Toolrooms keep asking us for a small magnetic sine plate: a tilting table that grips steel work while it's ground or inspected at an exact angle set with gauge blocks. I'd plan on 200 a year. We can sell it at about €1,500, so it has to cost us under €700 to build.

It stands on a 6 x 18 in. grinder chuck, in flood coolant. Work is up to 140 mm square, some of it only 3 mm thick. Customers need any angle from flat to 45°, true to 15 arc seconds. They use tables for 5 in. sine bars and 9 x 35 mm gauge blocks, and their own stops take 1/4-20 UNC screws 4 in. apart. Flat, the face must be parallel to the underside within 0.01 mm and no more than 115 mm up. With the magnet on, at any angle, keep everything within 220 mm wide and 250 mm deep. One person lifts it, so 17 kg at most. With the blocks taken out it must still hold its angle against 200 N anywhere on the face. I want at least 1 kN of pull on a 50 mm square ground block in the middle of the face. No cable, and no letting go in a power cut. On or off should take one hand a second or two and no more than 50 N. When it's off, work should lift away by hand but not slide down the slope.

We're a normal toolmaking shop: lathes, mills, surface and cylindrical grinders, drilling and assembly benches. Outside we can get castings, forgings, heat treatment, furnace work, laser, water-jet and wire cutting, plating, anodising, painting, mouldings and catalogue parts.

# The design

**What the angle and the loads demand**

The customers' tables fix the hypotenuse at 5 in., 127 mm, so 30° takes a 63.5 mm stack and 45° takes 89.8 mm. At 45° an error of 0.005 mm in that length turns the face by 0.005/127 rad, or 8 arc seconds. That is half the allowance, so 0.005 mm is the limit for the roll centres.

The hard load case is 200 N square on the free edge with the blocks removed. The edge is 149 mm from the hinge axis, which makes 30 Nm.

**Equal rolls in ground Vs**

A hinge roll is fixed to the base and a gauge roll sits under the plate's free edge. Hinge bores could be machined straight into the two plates, but then long bores would have to hold the 0.005 mm. Instead every roll and sleeve is 15.875 mm across and sits in a ground 90° V. The tilting plate's two Vs are ground in one holding, and the rolls are ground as a set.

Each roll lies 3.2 mm deep in its V, which puts the contact lines 0.85 mm inside the V's edges. The hinge roll's underside is level with the base's front land, so the gauge roll rests on that land when the plate is parallel.

Two sleeves screwed to the plate turn on 9.5 mm pins at the ends of the hinge roll. Rolls, sleeves and base are case-hardened 16MnCr5, because gauge blocks and hinge pins would wear soft steel. The tilting plate is 42CrMo4, bought quenched and tempered, so it has no hardening distortion to grind out.

The plate tilts up to 60°. There the gauge roll stands 63.5 mm ahead of the hinge, still over the base's flat land. For very small angles the blocks stand in a channel 19 mm wide and 5.08 mm deep, and its depth is added to the stack.

**Locking the angle beside the table**

A slotted strap on the right side joins base and plate, clamped by an M6 screw at each end. A straight strap long enough for 60° would reach 84 mm above the grinder's chuck when the plate is closed, and would hit the top plate, whose underside is at 79 mm. So the strap is L-shaped, with a 25 mm foot, and folds back to 72 mm.

At 45° the line between its screws passes 30 mm from the hinge axis, so it carries 30 Nm / 30 mm = 1 kN. It is 5 mm S355. The slot ends 1.5 mm past the closed position, which leaves the elbow solid.

**A face that can be switched off**

No cable and no release in a power cut rule out an electromagnet. Rare-earth magnets would pull harder, but the cost limit decides for six ferrite slabs. Like poles face each other across each steel bar, so the bars are north and south in turn, 19.35 mm apart.

The top plate has 39 stripes of 3.2 mm strip between two end poles. Underneath they form six steel bands between seven stainless bands. In the upper half the middle stripe of each band is of the other metal, which gives thin work a finer pattern.

Switched on, the bars lie under the steel bands and the right end pole. Moving the pack half a pitch, 9.7 mm, sets each 9.65 mm band over a 6.65 mm gap between bars. It then laps 1.5 mm onto each neighbour and closes the flux inside the plate.

That depends on pitch. Strip held to ±0.03 mm lets the 39 stripes drift 1.2 mm at most; plain sheet at 5% would allow 6 mm. The strips are copper-brazed, because 0.025 mm joints let the flux cross within a band and also seal the face.

A seventh magnet row would need 142 mm of pack and stroke inside a 151 mm housing, leaving under 5 mm a side for walls and screws. So there are six rows, and the left 22 mm of the face is dead.

**One swing of the hand**

A screw in the side wall is the simple drive, but at 1.25 mm pitch it needs almost eight turns. A shaft through the rear wall with a pin 5.25 mm off centre moves the pack in 147°. The pin runs in a bronze block, which slides in an upright way in the magnet box.

Pack friction of up to 1.2 kN gives 1,200 N × 5.25 mm = 6.3 Nm. With friction in the bushing and block I estimate 9 Nm at worst, or 62 N on the 145 mm handle. A 180 mm handle would bring that to 50 N but make the unit 235 mm wide.

**A frame that leaves the flux alone**

The housing and magnet box are aluminium, which keeps the flux out of the tilting plate and saves mass. Milled from a solid block, the housing would lose 69% of it in the cavity alone, so it is sand-cast in A356, with 1° of draft on the front and rear walls. The fits are then machined.

Two 5 mm dowels keep the top plate square to the hinge. In each plate one enters a round hole and the other a slot, so their spacing needs no close tolerance. An O-ring on the shaft and sealant on the housing's faces and set screws keep coolant out.

**Making 200 a year**

- Base and plate: milled from plate, drilled, then ground. The base is engraved, then hardened before grinding, with its threads kept soft.
- Rolls, sleeves, shaft, bushing, hub, handle and washers: turned.
- Strips, strap, stop rail and nameplate: laser-cut. Plain rectangles suit the strips, because holes and finished edges come after brazing.
- End poles, magnet box and slide block: milled. Pack bars: milled from flat bar.
- Bought: magnets, screws, dowels, O-ring and ball knob.

**Order of assembly**

1. Braze the top plate, then grind, drill and tap it.
2. Pot bars and magnets in the box.
3. Press bushing and dowels into the housing. Push the shaft through from inside, then fit hub, handle and knob.
4. Lower the pack over the slide block. Screw the top plate on from below, set the off stop and fix the nameplate.
5. Screw the gauge roll to the tilting plate. Slip the sleeves onto the hinge roll's pins and screw them to the plate. Screw the chuck on, then the hinge roll to the base.
6. Fit the strap, lock the unit closed and grind the work face. Fit the stop rail last.

**Check against the brief**

- 6 x 18 in. chuck: met, the base is 152.4 × 158.8 mm and stands with its longer side along the chuck.
- Face for 140 mm work: met, 162 × 161 mm.
- 0 to 45°: met, 60° available.
- 15 arc seconds, and parallel within 0.01 mm: missed as drawn, and to be tested once the hinge fit is tighter. They rest on the ground Vs, the last grind and the hinge fit. The sleeves' 9.52 mm bores have 0.02 mm of play on the 9.5 mm pins, which can turn the face by 0.02/127 rad, or 32 arc seconds, when flat and by 46 at 45°. That fit must be tightened before release.
- 5 in. tables, 9 × 35 blocks: met.
- 1/4-20 stops at 4 in.: met on the top plate's front and right edges. The front holes in the base and tilting plate are 122 mm apart.
- Face height 115 mm: met, 100.5 mm.
- 220 × 250 mm with the magnet on: met with the handle at 145 mm, 200 mm wide and at most 221 mm deep, at 60°. Switched off, the handle stands out to the right and above the face.
- 17 kg: met, 14.7 kg.
- 200 N without blocks: to be tested. At 45° I estimate 305 MPa in a 3 mm strap, against a yield of 355, and at 60° it would have no reserve. So the strap is 5 mm thick, which gives 305 × 3/5 = 183 MPa at 45° and about 355 × 3/5 = 213 MPa at 60°. Only friction under the clamp screw stops the strap slipping along its slot, against about 1.05 kN at 60°. The tightening torque for that, with wet faces, has to be worked out first.
- 1 kN on a 50 mm block: to be tested, estimated at 1.1 kN. The outer poles are weaker.
- Thin work: to be tested.
- No cable, holds in a power cut: met.
- One quick hand movement: met by the 147° swing alone. With the handle pulled out first and slid back after, to be timed.
- 50 N: missed at worst, 62 N with the face covered and poor grease. The handle must pull out to 190 mm for the swing, 9 Nm / 0.19 m = 47 N, and slide back to 145 mm afterwards. How it is guided, and what holds it at each length, has to be worked out. The 9 Nm is an estimate, so the force on the knob must be measured.
- Work lifts off: missed by my estimate for face-sized work, which may keep 115 to 240 N and have to be slid off. The steel bands must lap further over the bars when off. How far has to be worked out and tested, and it may cost pull, of which the 50 mm block has only 0.1 kN to spare.
- Work stays on the slope: met, the stop rail stands 1.8 to 5.2 mm proud of the low edge. Dropped flush, it would hold nothing. So the rail is 23 mm tall and its slots let it move only 3.45 mm, of which 0.45 mm is play on the screws. With its screws 8 mm below the face, that leaves it 23/2 - 3.45/2 - 8 = 1.8 mm proud at its lowest, either way up and still below 3 mm work.
- Coolant: to be tested.
- €700: not costed. Ferrite magnets, the cast housing and laser-cut strip serve it.

One hazard stays open: with tall, heavy work above about 45° the unit can tip backwards if it stands loose, so the grinder's chuck must hold it. For inspecting such work off the chuck, the base must be clamped down by its front land. A warning in 4 mm letters, engraved in the base's front edge, says so: CAN TIP BACK: CLAMP BASE DOWN. The model doesn't show the lettering, which goes between the edge's two threaded holes and below the gauge channel. The buyer has still to be asked whether clamping suits their inspection work. If it doesn't, the base must reach further back.

The model below doesn't have the pull-out handle, the wider lap of the steel bands or the tighter hinge fit yet. I'm holding its release for all three.

design.py (build123d, millimetres) builds the pieces and their assembly, and ends with product, the parts list, where each made piece names the folder of its shop programs. Its other words: bodies: what moves as one, the first standing still; joins: how the copies of a body hold; joints: a tree, each at 0 in the pose drawn; after: joints that move first; holds_by: the pair that keeps a setting, or hand, or load; stops: copies that meet at the end of a range; loops: pins that close a linkage; order: each copy with the way it comes from, and how far; show: about six seconds of the product at work; comes_out: pulls right out; along: threaded on before the wire is fixed; carries: the load of its use; yearly: how many are made in a year; spec: the ratings, loads, sizes and flows of such a product; tolerances: datums, sizes and fits that matter, by piece.

FILE: design.py
"""Single-angle magnetic sine plate, 6 x 6 in, with a lever-switched permanent-magnet chuck."""
from math import acos, asin, atan2, degrees, hypot, sqrt

from build123d import *

INCH = 25.4
TILT, TILT_MAX = 50, 60

# Threads: major diameter, pitch, tap drill
M4, M5, M6, M8 = (4, 0.7, 3.3), (5, 0.8, 4.2), (6, 1, 5), (8, 1.25, 6.8)
UNC_QUARTER = (6.35, 1.27, 5.1)  # 1/4-20 UNC, for stop rails
M4_CLEAR, M4_CBORE, M5_CLEAR, M5_CBORE = 4.5, 7.5, 5.5, 9.5
PILOT = 2.5  # a tap drill goes this much deeper than its thread

# Sine unit: the front edges of base and tilting plate lie flush when closed
SIDE = 6 * INCH
CENTRES = 5 * INCH
ROLL_D = 5 / 8 * INCH
SEAT_DEPTH, SEAT_SLOT = INCH / 8, 3  # each roll lies this deep in a ground 90 degree V with a wheel relief
SEAT_W = ROLL_D * (sqrt(2) - 1) + 2 * SEAT_DEPTH
SEAT_RELIEF = 0.6  # where the other half of the hinge turns
ROLL_Y = -SIDE / 2 + ROLL_D
HINGE_Y = ROLL_Y + CENTRES
HINGE_L, PIN_D, PIN_L = 63.5, 9.5, 14
PIN_RELIEF_D, PIN_RELIEF_W = 8.7, 2
SLEEVE_IN, SLEEVE_OUT, SLEEVE_BORE, SLEEVE_DEPTH = HINGE_L / 2 + 0.03, SIDE / 2 - 0.5, 9.52, 15.5
ROLL_SCREWS, HINGE_SCREWS, SLEEVE_SCREWS = (-48, 0, 48), (-20, 0, 20), (56, 68.5)
ROLL_GRIP, ROLL_TAP, EDGE_TAP = 9, 8.5, 14
EDGE_HOLE_X, EDGE_CSK = 61, 7.2

# Base
RIDGE_Y, BASE_REAR = HINGE_Y + SEAT_W / 2 + SEAT_RELIEF, HINGE_Y + ROLL_D
FRONT_H = 5 / 8 * INCH
BASE_H = FRONT_H + SEAT_DEPTH
HINGE_Z = FRONT_H + ROLL_D / 2
STEP_Y, STEP_BLEND = 12.7, 3
BASE_HOLE_Z = 9.5
CHANNEL_X, CHANNEL_W, CHANNEL_DEPTH = 29.3, 19.05, 0.2 * INCH  # takes 9 x 35 gauge blocks, ISO 3650
CHANNEL_END, WHEEL_R = -30, 3.5 * INCH  # behind its flat floor the channel runs out on the wheel's radius
GROOVE_W, GROOVE_DEPTH = 2.5, 0.8

# Tilting plate; the middle of its top face is the origin of all that tilts
PLATE_T = 18
AXIS_DROP = PLATE_T - SEAT_DEPTH + ROLL_D / 2
PLATE_HOLE_DROP, PLATE_CSK = 8.3, 7.8
PLATE_TAP = 11  # the front holes end short of the gauge roll's seat

# Strap: its foot pivots on the base and its slotted leg folds back under the top plate. Both ends are clamped
STRAP_T, STRAP_W, STRAP_FOOT, STRAP_FILLET = 5, 18.5, 25, 6
SLOT_W, PIVOT_D = 8.4, 8
SLOT_SPARE = 1.5  # the slot runs only this far past the closed position, so that the elbow is solid
PIVOT_Y, PIVOT_Z, CLAMP_Y, CLAMP_DROP = 29.5, 12.5, 27.5, 6.3
WASHER_D, WASHER_T, WASHER_BORE = 16, 2.5, 6.1
SPIGOT_D, SPIGOT_L = PIVOT_D - 0.05, STRAP_T - 0.5  # runs in the eye or the slot, and stops short of the strap's back

# Housing: its side walls are milled, since the strap passes close by the right one
HOUSING_W, HOUSING_L, HOUSING_H, HOUSING_R = 151, 149.6, 32.3, 2
DRAFT = 1  # on the cast front and rear walls
CAVITY_LEFT, CAVITY_RIGHT, CAVITY_Y, CAVITY_W, CAVITY_R = -60, 65.5, -5, 124, 5.5  # the rear wall is thick for the bushing
CAVITY_REAR = CAVITY_Y + CAVITY_W / 2
WALL_SCREW_X, TOP_SCREW_Y, CHUCK_SCREW_Y = 70.4, (-60, -23, 23, 60), (-45, 45)
TOP_GRIP, TOP_TAP, CHUCK_GRIP, CHUCK_TAP = 24, 7.5, 10, 12
DOWEL_D, DOWEL_L, DOWEL_DEPTH = 5, 45, 7.5  # two dowels through the housing square the top plate to the hinge
DOWEL_SEAT, DOWEL_SLIP = DOWEL_D - 0.02, DOWEL_D + 0.02  # dowel reamers: tight in the housing, free in both plates
DOWEL_SLOT_L = 7  # in both plates the left dowel has a round hole and the right one a slot, which frees their distance

# Top plate: strips and two end poles, copper-brazed. The tack welds that hold the pressed stack in the furnace are ground off
TOP_W, TOP_L, TOP_T = 6.375 * INCH, 6.325 * INCH, 21.6
TOP_LEFT, TOP_Y, RIGHT_BEVEL = -76.4, -1.9, 0.8
STRIP_T, STRIPES = 3.2, 39
STRIP_TOL = 0.03  # either way: cold-rolled precision strip, as its thickness sets the pole pitch
BRAZE = 0.025  # copper foil; thicker joints within a steel band leave flux in the work when off
STRIPE = STRIP_T + BRAZE
ZONE_LEFT = -64
ZONE_RIGHT = ZONE_LEFT + STRIPES * STRIPE
LEFT_POLE_W, RIGHT_POLE_W = ZONE_LEFT - BRAZE / 2 - TOP_LEFT, TOP_LEFT + TOP_W - ZONE_RIGHT - BRAZE / 2
INSERT_H = 11.3
FILLER_H = TOP_T - INSERT_H
RAIL_X = (ZONE_LEFT + 5 * STRIPE, ZONE_LEFT + 5 * STRIPE + 4 * INCH)
RAIL_DROP, RAIL_CSK = 8, 6.4
RAIL_TAP, SIDE_RAIL_Y = 12, (TOP_Y - 2 * INCH, TOP_Y + 2 * INCH)  # the right edge takes a side rail

# Stop rail on the low edge: non-magnetic, and slotted so that it stands between RAIL_LOW and RAIL_RISE above the face, give or take 0.2 of play on its screws
RAIL_L, RAIL_T, RAIL_LOW, RAIL_RISE, RAIL_SLOT = 155, INCH / 8, 2, 5, 6.8
TOP_REAR, RAIL_Z = TOP_Y + TOP_L / 2, TOP_T - RAIL_DROP

# Magnet pack, drawn switched on. Six rows feed the six steel bands and the right end pole; the left end pole is dead
POLE_PITCH = 6 * STRIPE
STROKE = POLE_PITCH / 2
PACK_X, TROUGH_Y, ROWS = (ZONE_LEFT + ZONE_RIGHT) / 2 + STROKE, -2.5, 6
# Like poles face across each bar. On, they pull about 85 N/cm2 on the five inner poles and 4.5 kN on work that covers the face.
# Off, each bar laps 1.5 under two steel bands
MAGNET_T, MAGNET_H, PACK_L = INCH / 4, INCH, 4.375 * INCH
BAR_T, END_BAR_T, BAR_H, EPOXY = INCH / 2, 3 / 16 * INCH, 28.3, 0.15
END_BAR_X = ((ROWS - 1) * POLE_PITCH + MAGNET_T + END_BAR_T) / 2 + EPOXY
GREASE, BOX_Z, BOX_PLAY, BOX_R = 0.03, 0.25, 0.15, 6
BAR_Z = HOUSING_H - GREASE - BAR_H
BOX_TOP = HOUSING_H - 0.3  # only the bars rub on the top plate
BOX_L, BOX_W, TROUGH_W = 2 * END_BAR_X + END_BAR_T, CAVITY_W - 2 * BOX_PLAY, PACK_L + 0.7
RIB_W, RIB_L, RIB_H = POLE_PITCH - BAR_T - EPOXY, TROUGH_W - 20, 2

# Switching drive in the rear wall: an offset pin throws the pack in under half a turn, at 5 to 9 Nm.
# On, the pin stands on dead centre and the handle lies to the left, under the face; off, it points up to the right
DRIVE_X, DRIVE_Z, THROW = 45, HOUSING_H / 2, 5.25
HANDLE_TURN = degrees(acos(1 - STROKE / THROW))
BLOCK_W, BLOCK_T, BLOCK_R, BLOCK_BORE = 15, 6, 3, 8
BLOCK_Y = CAVITY_REAR - BOX_PLAY - BLOCK_T
GUIDE_X, GUIDE_W, GUIDE_DEPTH, GUIDE_R = DRIVE_X + THROW - PACK_X, BLOCK_W + 0.1, BLOCK_T + 0.3, 2.7
CRANK_Y, CRANK_D, CRANK_T, CRANK_PIN_D = CAVITY_REAR + 0.2, 21, 2, BLOCK_BORE - 0.05
SPOT_Y, SPOT_D, PRESS, END_PLAY = 72.8, 28, 0.05, 0.05
BUSH_D, BUSH_BORE, BUSH_FLANGE_D, BUSH_FLANGE_T, LEAD_IN_D = 7 / 8 * INCH, 15, 27, 13, 16
BUSH_L, JOURNAL_D = SPOT_Y - CRANK_Y - CRANK_T - END_PLAY, BUSH_BORE - 0.07
SEAL_Y, SEAL_D, SEAL_W, SEAL_CORD = 75, 11.9, 2.4, 1.8  # the O-ring is squeezed 14 %
HUB_PLAY = 0.25  # the cross holes of hub and shaft are reamed apart, and must not draw the hub onto the bushing
HUB_Y, HUB_D, HUB_L = SPOT_Y + BUSH_FLANGE_T + HUB_PLAY, 24, 16
HANDLE_Y, HANDLE_R, HANDLE_D, CROSS_D, HANDLE_PRESS = HUB_Y + HUB_L / 2, 145, 12, 10, 0.03
BALL_D, BALL_SEAT, STUD_RELIEF_D, STUD_RELIEF_W = 25, 10, 6.2, 2.5
STOP_X, STOP_Y = PACK_X - BOX_L / 2 - STROKE, 34  # the off stop meets the left end bar
STOP_L, LOCK_L = 10, 6  # it is set until a test piece comes free, and locked by the second screw

# Nameplate
LABEL_X, LABEL_W, LABEL_H, LABEL_T = 4.2, 64.5, 25.4, 0.8
LABEL_HOLES, LABEL_HOLE_D = (-29.8, 29.8), 2.1
DRIVE_SCREW_HOLE, DRIVE_SCREW_DEPTH = 1.7, 5.5  # for a no. 0 type U drive screw
BORDER, LOBE_R, PANEL_W, PANEL_H, PANEL_Y = 2.4, 3.6, 50, 6, -2.6
LINE_W, LINE_DEPTH = 0.45, 0.3

ON_FLOOR = (Align.CENTER, Align.CENTER, Align.MIN)
HANGING = (Align.CENTER, Align.CENTER, Align.MAX)
TOP_SCREWS = [(x, y) for x in (-WALL_SCREW_X, WALL_SCREW_X) for y in TOP_SCREW_Y]
CHUCK_SCREWS = [(x, y) for x in (-WALL_SCREW_X, WALL_SCREW_X) for y in CHUCK_SCREW_Y]
DOWELS = [(-WALL_SCREW_X, 0), (WALL_SCREW_X, 0)]
SEAT_SCREWS = [(x, ROLL_Y) for x in ROLL_SCREWS] + [(s * x, HINGE_Y) for s in (-1, 1) for x in SLEEVE_SCREWS]


def facing(normal, *point):
    """A place whose z axis points out of a face."""
    return Plane(point, z_dir=normal).location


UP, DOWN, FRONT, REAR, LEFT, RIGHT = (0, 0, 1), (0, 0, -1), (0, -1, 0), (0, 1, 0), (-1, 0, 0), (1, 0, 0)


def tapped(thread, depth, countersink=None):
    """A blind tapped hole at each current location."""
    if countersink:
        CounterSinkHole(thread[0] / 2, countersink / 2, depth, counter_sink_angle=90)
    else:
        Hole(thread[0] / 2, depth)
    Hole(thread[2] / 2, depth + PILOT)


def tilted(angle):
    """The place of the tilting plate at an angle."""
    return Pos(0, HINGE_Y, HINGE_Z) * Rot(-angle, 0, 0) * Pos(0, -HINGE_Y, AXIS_DROP)


def strap_pose(angle):
    """The strap's own angle, and how far along its slot the clamp screw stands."""
    clamp = (tilted(angle) * Pos(0, CLAMP_Y, -CLAMP_DROP)).position
    y, z = clamp.Y - PIVOT_Y, clamp.Z - PIVOT_Z
    return degrees(atan2(z, y) - asin(STRAP_FOOT / hypot(y, z))), sqrt(y**2 + z**2 - STRAP_FOOT**2)


SLOT_START, SLOT_L = strap_pose(0)[1] - SLOT_SPARE, strap_pose(TILT_MAX)[1] - (SLOT_W - SPIGOT_D) / 2
LABEL = Pos(LABEL_X, -HOUSING_L / 2, HOUSING_H) * Rot(90 + DRAFT, 0, 0) * Pos(0, -HOUSING_H / 2, 0)


def vee_seat():  # about a roll's axis: both flanks are tangent to the roll
    with BuildSketch() as seat:
        Rectangle(ROLL_D, ROLL_D, rotation=45)
        Rectangle(SEAT_SLOT, ROLL_D * sqrt(2))
    return seat.sketch


def sleeve_rooms():  # on both sides of the base's hinge seat
    with BuildSketch() as rooms:
        with Locations((HINGE_L / 2 - SEAT_RELIEF, HINGE_Y - SEAT_W / 2 - SEAT_RELIEF)):
            RectangleRounded(50, 28, 3.5, align=Align.MIN)
        mirror(about=Plane.YZ)
    return rooms.faces()


def make_base():
    rooms, seat = sleeve_rooms(), vee_seat()
    with BuildPart() as base:
        with BuildSketch(Plane.YZ) as section:
            Polygon((-SIDE / 2, 0), (BASE_REAR, 0), (BASE_REAR, FRONT_H), (RIDGE_Y + SEAT_DEPTH, FRONT_H), (RIDGE_Y, BASE_H),
                    (STEP_Y + SEAT_DEPTH, BASE_H), (STEP_Y, FRONT_H), (-SIDE / 2, FRONT_H), align=None)
            fillet(section.vertices().sort_by_distance((STEP_Y, FRONT_H, 0))[0], STEP_BLEND)
            with Locations((HINGE_Y, HINGE_Z)):
                add(seat, mode=Mode.SUBTRACT)
        extrude(amount=SIDE / 2, both=True)
        with BuildSketch(Plane.XY.offset(FRONT_H - SEAT_RELIEF)):
            add(rooms)
        extrude(amount=BASE_H, mode=Mode.SUBTRACT)
        # Gauge channel and its two relief grooves
        beside = (CHANNEL_W + GROOVE_W) / 2
        for x, width, deeper in (0, CHANNEL_W, 0), (-beside, GROOVE_W, GROOVE_DEPTH), (beside, GROOVE_W, GROOVE_DEPTH):
            with BuildSketch(Plane.YZ.offset(CHANNEL_X + x)):
                with Locations((CHANNEL_END - SIDE / 2, FRONT_H - CHANNEL_DEPTH + WHEEL_R)):
                    SlotCenterToCenter(SIDE, 2 * (WHEEL_R + deeper))
            extrude(amount=width / 2, both=True, mode=Mode.SUBTRACT)
        with Locations(*[facing(DOWN, x, HINGE_Y, 0) for x in HINGE_SCREWS]):
            CounterBoreHole(M5_CLEAR / 2, M5_CBORE / 2, FRONT_H - ROLL_GRIP)
        with Locations(*[facing(FRONT, x, -SIDE / 2, BASE_HOLE_Z) for x in (-EDGE_HOLE_X, EDGE_HOLE_X)]):
            tapped(UNC_QUARTER, EDGE_TAP, EDGE_CSK)
        with Locations(facing(RIGHT, SIDE / 2, PIVOT_Y, PIVOT_Z)):
            tapped(M6, EDGE_TAP)
    return base.part


def hinge_room():  # between the sleeves' seats in the tilting plate
    with BuildSketch() as room:
        with Locations((0, HINGE_Y)):
            RectangleRounded(HINGE_L + 8, SEAT_W + 2 * SEAT_RELIEF, 3.5)
    return room.sketch


def dowel_slot():  # along the line of the dowels, so that its flanks keep the plate square
    with BuildSketch() as slot:
        with Locations(DOWELS[1]):
            SlotOverall(DOWEL_SLOT_L, DOWEL_SLIP)
    return slot.sketch


def make_tilting_plate():
    room, seat, slot = hinge_room(), vee_seat(), dowel_slot()
    with BuildPart() as plate:
        with BuildSketch(Plane.YZ):
            Rectangle(SIDE, PLATE_T, align=(Align.CENTER, Align.MAX))
            with Locations((ROLL_Y, -AXIS_DROP), (HINGE_Y, -AXIS_DROP)):
                add(seat, mode=Mode.SUBTRACT)
        extrude(amount=SIDE / 2, both=True)
        with BuildSketch(Plane.XY.offset(-PLATE_T)):
            add(room)
        extrude(amount=SEAT_DEPTH + SEAT_RELIEF, mode=Mode.SUBTRACT)
        with Locations(*SEAT_SCREWS):
            CounterBoreHole(M5_CLEAR / 2, M5_CBORE / 2, PLATE_T - SEAT_DEPTH - ROLL_GRIP)
        with Locations(DOWELS[0]):
            Hole(DOWEL_SLIP / 2, DOWEL_DEPTH)
        extrude(slot, -DOWEL_DEPTH, mode=Mode.SUBTRACT)
        with Locations(*[facing(DOWN, x, y, -PLATE_T) for x, y in CHUCK_SCREWS]):
            CounterBoreHole(M5_CLEAR / 2, M5_CBORE / 2, PLATE_T - CHUCK_GRIP)
        with Locations(*[facing(FRONT, x, -SIDE / 2, -PLATE_HOLE_DROP) for x in (-EDGE_HOLE_X, EDGE_HOLE_X)]):
            tapped(UNC_QUARTER, PLATE_TAP, PLATE_CSK)
        with Locations(facing(RIGHT, SIDE / 2, CLAMP_Y, -CLAMP_DROP)):
            tapped(M6, EDGE_TAP)
    return plate.part


def make_gauge_roll():
    with BuildPart() as roll:
        Cylinder(ROLL_D / 2, SIDE, rotation=(0, 90, 0))
        chamfer(roll.edges().filter_by(GeomType.CIRCLE), 0.5)
        with Locations(*[(x, 0, ROLL_D / 2) for x in ROLL_SCREWS]):
            tapped(M5, ROLL_TAP)
    return roll.part


def make_hinge_roll():
    with BuildPart() as roll:
        Cylinder(PIN_D / 2, HINGE_L + 2 * PIN_L, rotation=(0, 90, 0))
        chamfer(roll.edges().filter_by(GeomType.CIRCLE), 0.5)
        Cylinder(ROLL_D / 2, HINGE_L, rotation=(0, 90, 0))
        with BuildSketch():  # wheel reliefs at the shoulders
            with Locations(*[(s * (HINGE_L + PIN_RELIEF_W) / 2, PIN_D / 2) for s in (-1, 1)]):
                Rectangle(PIN_RELIEF_W, PIN_D - PIN_RELIEF_D)
        revolve(axis=Axis.X, mode=Mode.SUBTRACT)
        with Locations(*[facing(DOWN, x, 0, -ROLL_D / 2) for x in HINGE_SCREWS]):
            tapped(M5, ROLL_TAP)
    return roll.part


def make_hinge_sleeve():
    with BuildPart() as sleeve:
        with BuildSketch(Plane.YZ.offset(SLEEVE_IN)):
            Circle(ROLL_D / 2)
        extrude(amount=SLEEVE_OUT - SLEEVE_IN)
        chamfer(sleeve.edges().filter_by(GeomType.CIRCLE), 0.5)
        with Locations(facing(LEFT, SLEEVE_IN, 0, 0)):
            Hole(SLEEVE_BORE / 2, SLEEVE_DEPTH)
        with Locations(*[(x, 0, ROLL_D / 2) for x in SLEEVE_SCREWS]):
            tapped(M5, ROLL_TAP)
    return sleeve.part


def make_strap(eye=PIVOT_D):
    with BuildPart() as strap:
        with BuildSketch() as outline:
            with Locations((0, STRAP_FOOT / 2)):
                SlotCenterToCenter(STRAP_FOOT, STRAP_W, rotation=90)
            with Locations((SLOT_L / 2, STRAP_FOOT)):
                SlotCenterToCenter(SLOT_L, STRAP_W)
            fillet(outline.vertices().sort_by_distance((STRAP_W / 2, STRAP_FOOT - STRAP_W / 2, 0))[0], STRAP_FILLET)
            with Locations(((SLOT_START + SLOT_L) / 2, STRAP_FOOT)):
                SlotCenterToCenter(SLOT_L - SLOT_START, SLOT_W, mode=Mode.SUBTRACT)
            Circle(eye / 2, mode=Mode.SUBTRACT)
        extrude(amount=STRAP_T)
    return strap.part


def make_clamp_washer():
    with BuildPart() as washer:
        Cylinder(WASHER_D / 2, WASHER_T, align=ON_FLOOR)
        chamfer(washer.edges().sort_by(Axis.Z)[-1], 0.5)
        Cylinder(SPIGOT_D / 2, SPIGOT_L, align=HANGING)
        Hole(WASHER_BORE / 2)
    return washer.part


def cavity_outline():  # the housing's milled inside
    return Pos((CAVITY_LEFT + CAVITY_RIGHT) / 2, CAVITY_Y) * RectangleRounded(CAVITY_RIGHT - CAVITY_LEFT, CAVITY_W, CAVITY_R)


def make_housing():
    cavity = cavity_outline()
    with BuildPart() as housing:
        with BuildSketch():
            RectangleRounded(HOUSING_W, HOUSING_L, HOUSING_R)
        extrude(amount=HOUSING_H)
        with BuildSketch(Plane.YZ):
            Trapezoid(HOUSING_L, HOUSING_H, 90 - DRAFT, rotation=180, align=(Align.CENTER, Align.MAX))
        extrude(amount=HOUSING_W, both=True, mode=Mode.INTERSECT)
        extrude(cavity, HOUSING_H, mode=Mode.SUBTRACT)
        with Locations(facing(REAR, DRIVE_X, SPOT_Y, DRIVE_Z)):
            Hole(BUSH_D / 2, SPOT_Y - CAVITY_REAR)
            Cylinder(SPOT_D / 2, 5, align=ON_FLOOR, mode=Mode.SUBTRACT)
        with Locations(facing(LEFT, -HOUSING_W / 2, STOP_Y, DRIVE_Z)):
            Hole(M6[0] / 2, HOUSING_W / 4)
        with Locations(*DOWELS):
            Hole(DOWEL_SEAT / 2)
        with Locations(*[facing(DOWN, x, y, 0) for x, y in TOP_SCREWS]):
            CounterBoreHole(M4_CLEAR / 2, M4_CBORE / 2, HOUSING_H - TOP_GRIP)
        with Locations(*[facing(DOWN, x, y, 0) for x, y in CHUCK_SCREWS]):
            tapped(M5, CHUCK_TAP)
        with Locations(*[LABEL * Pos(x, 0, 0) for x in LABEL_HOLES]):
            Hole(DRIVE_SCREW_HOLE / 2, DRIVE_SCREW_DEPTH)
    return housing.part


def stripe_x(stripe):
    return ZONE_LEFT + (stripe - 0.5) * STRIPE


def make_strip(height, stripe=None):
    """One lamination. Given its stripe, it has its share of the rail holes."""
    with BuildPart() as strip:
        Box(STRIP_T, TOP_L, height, align=HANGING)
        if stripe:
            # Tapped 1/4-20 UNC in the brazed stack. No one strip holds a whole thread, so they are drawn at the core size
            with Locations(*[facing(FRONT, x - stripe_x(stripe), -TOP_L / 2, -RAIL_DROP) for x in RAIL_X]):
                CounterSinkHole(UNC_QUARTER[2] / 2, RAIL_CSK / 2, RAIL_TAP + PILOT, counter_sink_angle=90)
    return strip.part


def rail_holes(side):
    """An end pole's tapped holes for the stop rail and, on the right, for a side rail."""
    beside = [facing(RIGHT, TOP_LEFT + TOP_W, y, RAIL_Z) for y in SIDE_RAIL_Y if side > 0]
    return [facing(REAR, side * WALL_SCREW_X, TOP_REAR, RAIL_Z), *beside]

def make_end_pole(left, width, side, bevel=0):
    slot = dowel_slot()
    with BuildPart() as pole:
        with Locations((left, TOP_Y, 0)):
            Box(width, TOP_L, TOP_T, align=(Align.MIN, Align.CENTER, Align.MIN))
        if bevel:
            chamfer(pole.edges().filter_by(Axis.Y).group_by(Axis.X)[-1], bevel)
        with Locations(*[facing(DOWN, side * WALL_SCREW_X, y, 0) for y in TOP_SCREW_Y]):
            tapped(M4, TOP_TAP)
        if side > 0:
            extrude(slot, DOWEL_DEPTH, mode=Mode.SUBTRACT)
        else:
            with Locations(facing(DOWN, *DOWELS[0], 0)):
                Hole(DOWEL_SLIP / 2, DOWEL_DEPTH)
        with Locations(*rail_holes(side)):
            tapped(UNC_QUARTER, RAIL_TAP, EDGE_CSK)
    return pole.part


def make_left_end_pole():
    return make_end_pole(TOP_LEFT, LEFT_POLE_W, -1)


def make_right_end_pole():
    return make_end_pole(ZONE_RIGHT + BRAZE / 2, RIGHT_POLE_W, 1, RIGHT_BEVEL)


def make_stop_rail():
    with BuildPart() as rail:
        with BuildSketch():
            RectangleRounded(RAIL_L, 2 * RAIL_DROP + RAIL_RISE + RAIL_LOW, 2)
            with GridLocations(2 * WALL_SCREW_X, 0, 2, 1):
                SlotCenterToCenter(RAIL_RISE - RAIL_LOW, RAIL_SLOT, rotation=90, mode=Mode.SUBTRACT)
        extrude(amount=RAIL_T)
    return rail.part

def guide_outline():  # the slide block's way in the box's rear wall: open below, and its top is the on stop
    with BuildSketch(Plane.XZ.offset(-BOX_W / 2)) as guide:
        with Locations((GUIDE_X, DRIVE_Z + BLOCK_W / 2)):
            RectangleRounded(GUIDE_W, DRIVE_Z + BLOCK_W, GUIDE_R, align=(Align.CENTER, Align.MAX))
    return guide.sketch


def make_magnet_box():  # a trough that the end bars close; the ribs carry the magnets and set the bars' pitch
    guide = guide_outline()
    with BuildPart() as box:
        with BuildSketch(Plane.XY.offset(BOX_Z)):
            RectangleRounded(BOX_L, BOX_W, BOX_R)
        extrude(amount=BOX_TOP - BOX_Z)
        with Locations((0, TROUGH_Y, BAR_Z)):
            Box(BOX_L, TROUGH_W, BAR_H, align=ON_FLOOR, mode=Mode.SUBTRACT)
            with GridLocations(POLE_PITCH, 0, ROWS, 1):
                Box(RIB_W, RIB_L, RIB_H, align=ON_FLOOR)
        extrude(guide, GUIDE_DEPTH, mode=Mode.SUBTRACT)
    return box.part


def make_bar(thickness):
    with BuildPart() as bar:
        Box(thickness, PACK_L, BAR_H, align=ON_FLOOR)
    return bar.part


def make_pole_bar():
    return make_bar(BAR_T)


def make_end_bar():
    return make_bar(END_BAR_T)


def make_slide_block():
    with BuildPart() as block:
        with BuildSketch():
            RectangleRounded(BLOCK_W, BLOCK_W, BLOCK_R)
            Circle(BLOCK_BORE / 2, mode=Mode.SUBTRACT)
        extrude(amount=BLOCK_T)
    return block.part


def make_bushing():  # the O-ring enters by the lead-in at its inner end
    with BuildPart() as bush:
        Cylinder((BUSH_D + PRESS) / 2, BUSH_L, align=ON_FLOOR)
        chamfer(bush.edges().sort_by(Axis.Z)[-1], 0.5)
        Cylinder(BUSH_FLANGE_D / 2, BUSH_FLANGE_T, align=HANGING)
        with Locations((0, 0, BUSH_L)):
            CounterSinkHole(BUSH_BORE / 2, LEAD_IN_D / 2, counter_sink_angle=60)
    return bush.part


def make_operating_shaft():  # goes in from inside the housing; its crank disc and the hub hold it in the bushing
    with BuildPart() as shaft:
        for d, x, start, end in ((CRANK_PIN_D, THROW, BLOCK_Y, CRANK_Y), (CRANK_D, 0, CRANK_Y, CRANK_Y + CRANK_T),
                                 (JOURNAL_D, 0, CRANK_Y + CRANK_T, HUB_Y + HUB_L)):
            with Locations((x, 0, start)):
                Cylinder(d / 2, end - start, align=ON_FLOOR)
        ends = shaft.faces().filter_by(Plane.XY).sort_by(Axis.Z)
        chamfer(ends[0].edges() + ends[-1].edges(), 0.5)
        with BuildSketch(Plane.XZ):
            with Locations((SEAL_D / 2, SEAL_Y)):
                Rectangle(JOURNAL_D / 2, SEAL_W, align=(Align.MIN, Align.CENTER))
        revolve(axis=Axis.Z, mode=Mode.SUBTRACT)
        with Locations(facing(LEFT, 0, 0, HANDLE_Y)):
            Hole(CROSS_D / 2)
    return shaft.part


def make_hub():
    with BuildPart() as hub:
        Cylinder(HUB_D / 2, HUB_L)
        chamfer(hub.edges().filter_by(GeomType.CIRCLE), 0.5)
        Hole(BUSH_BORE / 2)
        with Locations(facing(LEFT, 0, 0, 0)):
            Hole(CROSS_D / 2)
    return hub.part


def make_handle():  # pressed through hub and shaft, so it is their cross pin as well
    shoulder = HANDLE_R - BALL_SEAT
    with BuildPart() as handle:
        for d, start, end in ((CROSS_D + HANDLE_PRESS, -HUB_D / 2, HUB_D / 2), (HANDLE_D, HUB_D / 2, shoulder),
                              (STUD_RELIEF_D, shoulder, shoulder + STUD_RELIEF_W), (M8[0], shoulder + STUD_RELIEF_W, HANDLE_R)):
            with Locations((0, 0, start)):
                Cylinder(d / 2, end - start, align=ON_FLOOR)
        ends = handle.faces().filter_by(Plane.XY).sort_by(Axis.Z)
        chamfer(ends[0].edges() + ends[-1].edges(), 0.8)
    return handle.part


def label_fields():
    """The nameplate's sunk field and raised number panel."""
    with BuildSketch() as field:
        Rectangle(LABEL_W - 2 * BORDER, LABEL_H - 2 * BORDER)
        with Locations(*[(x, 0) for x in LABEL_HOLES]):
            Circle(LOBE_R, mode=Mode.SUBTRACT)
    with BuildSketch() as panel:
        with Locations((0, PANEL_Y)):
            Rectangle(PANEL_W, PANEL_H)
    return field.sketch, panel.sketch


def make_nameplate():
    fields = label_fields()
    with BuildPart() as label:
        Box(LABEL_W, LABEL_H, LABEL_T, align=ON_FLOOR)
        with Locations(*[(x, 0) for x in LABEL_HOLES]):
            Hole(LABEL_HOLE_D / 2)
        for field in fields:
            with BuildSketch(Plane.XY.offset(LABEL_T)):
                offset(field, LINE_W / 2)
                offset(field, -LINE_W / 2, mode=Mode.SUBTRACT)
            extrude(amount=-LINE_DEPTH, mode=Mode.SUBTRACT)
    return label.part


# Bought parts
def make_socket_screw(d, length, head_d, key):
    with BuildPart() as screw:
        Cylinder(head_d / 2, d, align=ON_FLOOR)
        chamfer(screw.edges().sort_by(Axis.Z)[-1], d / 12)
        Cylinder(d / 2, length, align=HANGING)
        with BuildSketch(Plane.XY.offset(d)):
            RegularPolygon(key / 2, 6, major_radius=False)
        extrude(amount=-0.55 * d, mode=Mode.SUBTRACT)
    return screw.part


def make_button_screw(d, length, head_d, key):
    height = 0.55 * d
    with BuildPart() as screw:
        with BuildSketch(Plane.XZ):
            with BuildLine():
                rim = Polyline((0.4 * d, height), (0, height), (0, -length), (d / 2, -length), (d / 2, 0), (head_d / 2, 0), (head_d / 2, 0.5))
                RadiusArc(rim @ 0, rim @ 1, d)
            make_face()
        revolve(axis=Axis.Z)
        with BuildSketch(Plane.XY.offset(height)):
            RegularPolygon(key / 2, 6, major_radius=False)
        extrude(amount=-0.35 * d, mode=Mode.SUBTRACT)
    return screw.part


def make_set_screw(length):
    with BuildPart() as screw:
        Cylinder(M6[0] / 2, length, align=HANGING)
        chamfer(screw.edges().sort_by(Axis.Z)[0], 1)
        with BuildSketch():
            RegularPolygon(1.5, 6, major_radius=False)
        extrude(amount=-2.3, mode=Mode.SUBTRACT)
    return screw.part


def make_dowel():
    with BuildPart() as dowel:
        Cylinder(DOWEL_D / 2, DOWEL_L, align=ON_FLOOR)
        chamfer(dowel.edges().filter_by(GeomType.CIRCLE), 0.5)
    return dowel.part


def make_ball_knob():
    with BuildPart() as knob:
        Sphere(BALL_D / 2)
        split(bisect_by=Plane.XY.offset(-BALL_SEAT))
        with Locations(facing(DOWN, 0, 0, -BALL_SEAT)):
            tapped(M8, BALL_SEAT + 1)
    return knob.part


def make_drive_screw():
    with BuildPart() as screw:
        Cylinder(3.2 / 2, 1.2, align=ON_FLOOR)
        fillet(screw.edges().sort_by(Axis.Z)[-1], 1.1)
        Cylinder((DRIVE_SCREW_HOLE + 0.01) / 2, 4.8, align=HANGING)  # without the spiral knurl that bites into the hole
    return screw.part


def make_magnet():
    with BuildPart() as magnet:
        Box(MAGNET_T, PACK_L, MAGNET_H, align=ON_FLOOR)
    return magnet.part


def make_o_ring():
    with BuildPart() as ring:
        Torus((SEAL_D + SEAL_CORD) / 2, SEAL_CORD / 2)
    return ring.part


# The top plate's lay-up, by stripe from the left: bands of three, stainless and steel in turn,
# each with an insert of the other metal over a filler of its own in the middle stripe.
STEEL, STAINLESS = "mild steel S235", "stainless steel 304"
DRILLED = {5: "Separator insert", 6: "Pole strip", 36: "Pole strip", 37: "Separator strip", 38: "Pole insert"}
LAYUP = {}  # name: stripes
for kind, places in {"Separator strip": (1, 3), "Pole insert": (2,), "Separator filler": (2,),
                     "Pole strip": (4, 0), "Separator insert": (5,), "Pole filler": (5,)}.items():
    for n in range(1, STRIPES + 1):
        if n % 6 in places:
            LAYUP.setdefault(f"{kind} {n}" if DRILLED.get(n) == kind else kind, []).append(n)


def strip_sizes(name):
    """A lamination's height, and its stripe if a rail hole cuts it."""
    kind, *stripe = name.split()[1:]
    return {"strip": TOP_T, "insert": INSERT_H, "filler": FILLER_H}[kind], int(stripe[0]) if stripe else None


TABLE = tilted(TILT)
STRAP_PLACE = Plane.YZ.location * Pos(PIVOT_Y, PIVOT_Z, SIDE / 2) * Rot(0, 0, strap_pose(TILT)[0])
CLAMP = TABLE * facing(RIGHT, SIDE / 2 + STRAP_T, CLAMP_Y, -CLAMP_DROP)
PIVOT = STRAP_PLACE * Pos(0, 0, STRAP_T)
DRIVE = TABLE * Pos(DRIVE_X, 0, DRIVE_Z) * Rot(-90, 0, 0)  # its z axis runs along the shaft, to the rear
CRANK = DRIVE * Pos(THROW, 0, BLOCK_Y)
HANDLE = DRIVE * facing(LEFT, 0, 0, HANDLE_Y)
RAIL = TABLE * Pos(0, TOP_REAR, HOUSING_H + RAIL_Z) * Rot(-90, 0, 0)


def laid(name):
    strip = make_strip(*strip_sizes(name))
    top = HOUSING_H + (FILLER_H if "filler" in name else TOP_T)
    return [TABLE * Pos(stripe_x(n), TOP_Y, top) * strip for n in LAYUP[name]]


if __name__ == "__main__":
    sleeve, washer, dowel = make_hinge_sleeve(), make_clamp_washer(), make_dowel()
    bar, end_bar, magnet = make_pole_bar(), make_end_bar(), make_magnet()
    roll_screw, chuck_screw = make_socket_screw(5, 16, 8.5, 4), make_socket_screw(5, 20, 8.5, 4)
    top_screw, drive_screw = make_socket_screw(4, 30, 7, 3), make_drive_screw()
    strap_screw, rail_screw = make_button_screw(6, 16, 10.5, 4), make_button_screw(INCH / 4, INCH / 2, 11.1, 5 / 32 * INCH)
    pack = TABLE * Pos(PACK_X, CAVITY_Y + TROUGH_Y, BAR_Z)
    assembly = Compound(children=[
        Location() * make_base(),  # Base-1
        Pos(0, HINGE_Y, HINGE_Z) * make_hinge_roll(),  # Hinge roll-1
        *[facing(DOWN, x, HINGE_Y, FRONT_H - ROLL_GRIP) * roll_screw for x in HINGE_SCREWS],  # Hinge screw
        TABLE * make_tilting_plate(),  # Tilting plate-1
        TABLE * Pos(0, ROLL_Y, -AXIS_DROP) * make_gauge_roll(),  # Gauge roll-1
        *[TABLE * Pos(0, HINGE_Y, -AXIS_DROP) * Rot(0, 0, turn) * sleeve for turn in (180, 0)],  # Hinge sleeve
        *[TABLE * Pos(x, y, ROLL_GRIP + SEAT_DEPTH - PLATE_T) * roll_screw for x, y in SEAT_SCREWS],  # Roll screw
        STRAP_PLACE * make_strap(),  # Strap-1
        *[place * washer for place in (CLAMP, PIVOT)],  # Clamp washer
        CLAMP * Pos(0, 0, WASHER_T) * strap_screw,  # Clamp screw-1
        PIVOT * Pos(0, 0, WASHER_T) * strap_screw,  # Pivot screw-1
        TABLE * make_housing(),  # Housing-1
        *[TABLE * Pos(x, y, (HOUSING_H - DOWEL_L) / 2) * dowel for x, y in DOWELS],  # Dowel
        *[TABLE * facing(DOWN, x, y, -CHUCK_GRIP) * chuck_screw for x, y in CHUCK_SCREWS],  # Chuck screw
        *[TABLE * facing(DOWN, x, y, HOUSING_H - TOP_GRIP) * top_screw for x, y in TOP_SCREWS],  # Top screw
        TABLE * Pos(0, 0, HOUSING_H) * make_left_end_pole(),  # Left end pole-1
        TABLE * Pos(0, 0, HOUSING_H) * make_right_end_pole(),  # Right end pole-1
        *laid("Pole strip"),  # Pole strip
        *laid("Pole insert"),  # Pole insert
        *laid("Pole filler"),  # Pole filler
        *laid("Separator strip"),  # Separator strip
        *laid("Separator insert"),  # Separator insert
        *laid("Separator filler"),  # Separator filler
        *laid("Separator insert 5"),  # Separator insert 5
        *laid("Pole strip 6"),  # Pole strip 6
        *laid("Pole strip 36"),  # Pole strip 36
        *laid("Separator strip 37"),  # Separator strip 37
        *laid("Pole insert 38"),  # Pole insert 38
        RAIL * Pos(0, (RAIL_LOW - RAIL_RISE) / 2) * make_stop_rail(),  # Stop rail-1
        *[RAIL * Pos(x, 0, RAIL_T) * rail_screw for x in (-WALL_SCREW_X, WALL_SCREW_X)],  # Rail screw
        TABLE * Pos(PACK_X, CAVITY_Y) * make_magnet_box(),  # Magnet box-1
        *[pack * Pos(x, 0) * end_bar for x in (-END_BAR_X, END_BAR_X)],  # End bar
        *[pack * place * bar for place in GridLocations(POLE_PITCH, 0, ROWS - 1, 1)],  # Pole bar
        *[pack * row * Pos(0, 0, RIB_H) * Rot(0, 0, 180 * i) * magnet for i, row in enumerate(GridLocations(POLE_PITCH, 0, ROWS, 1))],  # Magnet
        DRIVE * facing(DOWN, 0, 0, SPOT_Y) * make_bushing(),  # Bushing-1
        DRIVE * make_operating_shaft(),  # Operating shaft-1
        DRIVE * Pos(0, 0, SEAL_Y) * make_o_ring(),  # O-ring-1
        CRANK * make_slide_block(),  # Slide block-1
        DRIVE * Pos(0, 0, HANDLE_Y) * make_hub(),  # Hub-1
        HANDLE * make_handle(),  # Handle-1
        HANDLE * Pos(0, 0, HANDLE_R) * make_ball_knob(),  # Ball knob-1
        TABLE * facing(LEFT, STOP_X - STOP_L, STOP_Y, DRIVE_Z) * make_set_screw(STOP_L),  # Stop screw-1
        TABLE * facing(LEFT, STOP_X - STOP_L - LOCK_L, STOP_Y, DRIVE_Z) * make_set_screw(LOCK_L),  # Lock screw-1
        TABLE * LABEL * make_nameplate(),  # Nameplate-1
        *[TABLE * LABEL * Pos(x, 0, LABEL_T) * drive_screw for x in LABEL_HOLES],  # Drive screw
    ])


def copies(name, count):
    return [f"{name}-{i + 1}" for i in range(count)]


def made(name, material, finish, **more):
    return {name: {"folder": name.lower().replace(" ", "_"), "material": material, "finish": finish, **more}}


def thread(male, size, start, end):
    return {"male": male, "d": size[0], "pitch": size[1], "from": start, "to": end}


def turned(way):
    """A way as the tilting plate sees it."""
    return (Rot(-TILT, 0, 0) * Pos(*way)).position


def put(names, way=None, travel=40):
    """One step of assembly."""
    step = {"put": names if isinstance(names, list) else [names]}
    return step | {"from": turned(way), "travel": travel} if way else step


STACK = sorted([(0, "Left end pole-1"), (STRIPES + 1, "Right end pole-1")]
               + [pair for name, stripes in LAYUP.items() for pair in zip(stripes, copies(name, len(stripes)))])
PACK = [*copies("End bar", 2), *copies("Pole bar", ROWS - 1), *copies("Magnet", ROWS)]
DARK_STEEL = "#6a6562 steel"

product = {
    "name": "Magnetic sine plate",
    "yearly": 200,
    "pieces": {
        **made("Base", "case-hardening steel 16MnCr5", DARK_STEEL),
        **made("Tilting plate", "alloy steel 42CrMo4", DARK_STEEL),  # quenched and tempered as sold, about 30 HRC
        **made("Gauge roll", "case-hardening steel 16MnCr5", DARK_STEEL),
        **made("Hinge roll", "case-hardening steel 16MnCr5", DARK_STEEL),
        **made("Hinge sleeve", "case-hardening steel 16MnCr5", DARK_STEEL),
        **made("Strap", "structural steel S355", "blackened steel"),
        **made("Clamp washer", "steel C45", "blackened steel"),
        **made("Housing", "aluminium A356", "#26272b paint"),  # heat-treated to T6 before it is milled
        **made("Left end pole", STEEL, DARK_STEEL),
        **made("Right end pole", STEEL, DARK_STEEL),
        **{name: made(name, *((STEEL, DARK_STEEL) if "Pole" in name else (STAINLESS, "stainless steel")))[name] for name in LAYUP},
        **made("Magnet box", "aluminium 6061-T6", "#77756e aluminium"),
        **made("Pole bar", STEEL, "steel"),
        **made("End bar", "steel C45", "steel"),
        **made("Stop rail", STAINLESS, "stainless steel"),
        **made("Operating shaft", "alloy steel 42CrMo4", "blackened steel"),
        **made("Slide block", "phosphor bronze", "bronze"),
        **made("Bushing", "phosphor bronze", "bronze"),
        **made("Hub", "steel C45", "blackened steel"),
        **made("Handle", "steel C45", "blackened steel", threads=[thread(True, M8, [0, 0, HANDLE_R], [0, 0, HANDLE_R - BALL_SEAT + STUD_RELIEF_W])]),
        **made("Nameplate", "aluminium 5052-H32", "aluminium"),
        "Magnet": {"bought": "ferrite C8 block magnet 4-3/8 x 1 x 1/4 in, magnetised through its thickness",
                   "material": "ferrite", "finish": "dark grey plastic", "grams": 88},
        "Hinge screw": {"bought": "ISO4762 M5x16"},
        "Roll screw": {"bought": "ISO4762 M5x16"},  # steel on steel, set in thread sealant
        "Chuck screw": {"bought": "ISO4762 M5x20"},
        "Top screw": {"bought": "ISO4762 M4x30"},
        "Clamp screw": {"bought": "ISO7380 M6x16", "finish": "blackened steel"},
        "Pivot screw": {"bought": "ISO7380 M6x16", "finish": "blackened steel"},
        "Dowel": {"bought": "ISO2338 5x45"},
        "Stop screw": {"bought": "ISO4026 M6x10"},
        "Lock screw": {"bought": "ISO4026 M6x6"},
        "O-ring": {"bought": "ORING 11.8x1.8", "material": "rubber NBR"},
        "Rail screw": {"bought": "button head socket screw 1/4-20 UNC x 1/2 in, ASME B18.3", "material": "steel", "finish": "blackened steel",
                       "grams": 4.5, "threads": [thread(True, UNC_QUARTER, [0, 0, 0], [0, 0, -INCH / 2])]},
        "Ball knob": {"bought": "ball knob DIN 319 C, 25 x M8", "material": "bakelite", "finish": "black plastic",
                      "grams": 10, "threads": [thread(False, M8, [0, 0, -BALL_SEAT], [0, 0, 1])]},
        "Drive screw": {"bought": "round-head drive screw, type U (spiral knurl), no. 0 x 3/16 in", "material": "steel", "finish": "steel", "grams": 0.2},
    },
    "bodies": {
        "base": ["Base-1", "Hinge roll-1", *copies("Hinge screw", 3), "Clamp washer-2"],
        "table": ["Tilting plate-1", "Gauge roll-1", *copies("Hinge sleeve", 2), *copies("Roll screw", 7), "Clamp washer-1",
                  "Housing-1", *copies("Dowel", 2), *copies("Chuck screw", 4), *copies("Top screw", 8), *[copy for _, copy in STACK],
                  "Stop rail-1", *copies("Rail screw", 2), "Bushing-1", "Stop screw-1", "Lock screw-1", "Nameplate-1", *copies("Drive screw", 2)],
        "strap": ["Strap-1"],
        "clamp": ["Clamp screw-1"],
        "pivot": ["Pivot screw-1"],
        "handle": ["Operating shaft-1", "O-ring-1", "Hub-1", "Handle-1", "Ball knob-1"],
        "pack": ["Magnet box-1", *PACK],
        "block": ["Slide block-1"],
    },
    "joins": [  # anaerobic sealant also closes both faces of the housing and the two set screws
        *[[a, b, "braze"] for i, (m, a) in enumerate(STACK) for n, b in STACK[i + 1:] if n - m <= 1],  # copper, in a furnace
        *[[copy, "Magnet box-1", "glue"] for copy in PACK],  # potted in epoxy, which is not drawn
        *[["Handle-1", copy, "press"] for copy in ("Operating shaft-1", "Hub-1")],
        *[[copy, "Housing-1", "press"] for copy in ("Bushing-1", *copies("Dowel", 2), *copies("Drive screw", 2))],
    ],

    "joints": [
        # In use the user's gauge blocks stand under the roll and set the angle, and the strap locks it
        {"name": "tilt", "type": "hinge", "on": "base", "moves": "table", "at": [0, HINGE_Y, HINGE_Z], "axis": LEFT,
         "range": [-TILT, TILT_MAX - TILT], "after": {"clamp": 180, "pivot": 180}, "holds_by": ["Clamp washer-1", "Strap-1"]},
        {"name": "strap", "type": "hinge", "on": "base", "moves": "strap", "at": STRAP_PLACE.position, "axis": RIGHT,
         "holds_by": ["Clamp washer-2", "Strap-1"]},
        *[{"name": name, "type": "screw", "on": body, "moves": name, "at": place.position, "axis": RIGHT,
           "pitch": M6[1], "range": [0, 17 * 360], "comes_out": True} for name, body, place in (("clamp", "table", CLAMP), ("pivot", "base", PIVOT))],
        {"name": "handle", "type": "hinge", "on": "table", "moves": "handle", "at": (DRIVE * Pos(0, 0, SEAL_Y)).position,
         "axis": turned(REAR), "range": [0, HANDLE_TURN]},
        # The pack hangs on the greased top plate by its own pull, and the housing guides its sides
        {"name": "pack", "type": "slide", "on": "table", "moves": "pack", "at": (TABLE * Pos(PACK_X, CAVITY_Y, DRIVE_Z)).position,
         "axis": LEFT, "range": [0, STROKE]},
        {"name": "block", "type": "slide", "on": "pack", "moves": "block", "at": CRANK.position, "axis": turned(DOWN), "range": [0, THROW]},
    ],
    "loops": [
        {"type": "slot", "between": ["strap", "table"], "at": CLAMP.position, "axis": RIGHT, "along": STRAP_PLACE.x_axis.direction},
        {"between": ["block", "handle"], "at": (CRANK * Pos(0, 0, BLOCK_T / 2)).position, "axis": turned(REAR)},
    ],
    "stops": [
        {"joint": "tilt", "at": -TILT, "between": ["Gauge roll-1", "Base-1"]},
        {"joint": "tilt", "at": TILT_MAX - TILT, "between": ["Clamp washer-1", "Strap-1"]},
        {"joint": "handle", "at": 0, "between": ["Slide block-1", "Magnet box-1"]},
        {"joint": "handle", "at": HANDLE_TURN, "between": ["End bar-1", "Stop screw-1"]},
    ],

    "order": [
        {"group": "top plate", "steps": [put(STACK[0][1]), *[put(copy, RIGHT) for _, copy in STACK[1:]]]},
        {"group": "pack", "steps": [put("Magnet box-1"), *[put(copy, UP) for copy in PACK]]},
        {"group": "shaft", "steps": [put("Operating shaft-1"), put("O-ring-1", REAR), put("Slide block-1", FRONT)]},
        {"group": "chuck", "steps": [
            put("Housing-1"), put("Bushing-1", REAR), put(copies("Dowel", 2), UP),
            {"put": ["@shaft"], "path": [turned((0, -55, 0)), turned((0, 0, 40))]},
            put("Hub-1", REAR), put("Handle-1", LEFT), put("Ball knob-1", LEFT),
            put("@pack", UP), put("@top plate", UP), put(copies("Top screw", 8), DOWN),
            put("Stop screw-1", LEFT), put("Lock screw-1", LEFT),
            put("Nameplate-1", LABEL.z_axis.direction), put(copies("Drive screw", 2), LABEL.z_axis.direction)]},
        {"group": "hinge", "steps": [put("Hinge roll-1"), put("Hinge sleeve-1", LEFT), put("Hinge sleeve-2", RIGHT)]},
        put("Tilting plate-1"), put("Gauge roll-1", DOWN), put("@hinge", DOWN), put(copies("Roll screw", 7), UP),
        put("@chuck", UP), put(copies("Chuck screw", 4), DOWN),
        {"put": ["Base-1"], "from": DOWN, "travel": 40},
        {"put": copies("Hinge screw", 3), "from": DOWN, "travel": 30},
        put("Strap-1", RIGHT), put(copies("Clamp washer", 2), RIGHT), put(["Pivot screw-1", "Clamp screw-1"], RIGHT),
        # Here the work face is ground with the unit locked closed, and its edges are stoned
        put("Stop rail-1", REAR), put(copies("Rail screw", 2), REAR),
    ],
    "show": [
        {"move": {"clamp": 180, "pivot": 180}, "seconds": 0.5},
        {"move": {"tilt": -TILT}, "seconds": 1.3},
        {"move": {"tilt": 30 - TILT}, "seconds": 1},
        {"move": {"clamp": 0, "pivot": 0}, "seconds": 0.5},
        {"move": {"handle": HANDLE_TURN}, "seconds": 1.4},
        {"move": {"handle": 0}, "seconds": 1.4},
    ],
    "tolerances": {  # the reamed seats grip an m6 dowel by 0.012 to 0.032; the plates leave it 0.008 of play at least
        "Housing": {"features": [{"at": [x, y, HOUSING_H / 2], "size": "H7"} for x, y in DOWELS]},
        "Tilting plate": {"features": [{"at": [*DOWELS[0], -DOWEL_DEPTH / 2], "size": "H7"}]},
        # Only their press fits in H7 holes hold the handle and the bushing against a pull
        "Handle": {"features": [{"at": [(CROSS_D + HANDLE_PRESS) / 2, 0, 0], "size": "js7", "ra": 0.8}]},
        "Bushing": {"features": [{"at": [(BUSH_D + PRESS) / 2, 0, BUSH_L / 2], "size": "js7", "ra": 0.8}]},
    },
    # Work and grinding force, spread over the face. So loaded at a steep angle, the base must be held on the grinder's chuck
    "carries": [{"on": ["Separator strip-7"], "newtons": 200}],
    "spec": {
        "work": [{"drive": "handle", "by": "hand", "out": "pack", "travel": STROKE, "newtons": 1200}],  # magnetic pull and friction
        "mates": [["Base-1", "1/4-20"], ["Tilting plate-1", "1/4-20"], ["Right end pole-1", "1/4-20"]],  # and two holes in the strips
        "grams": 14700,
    },
}
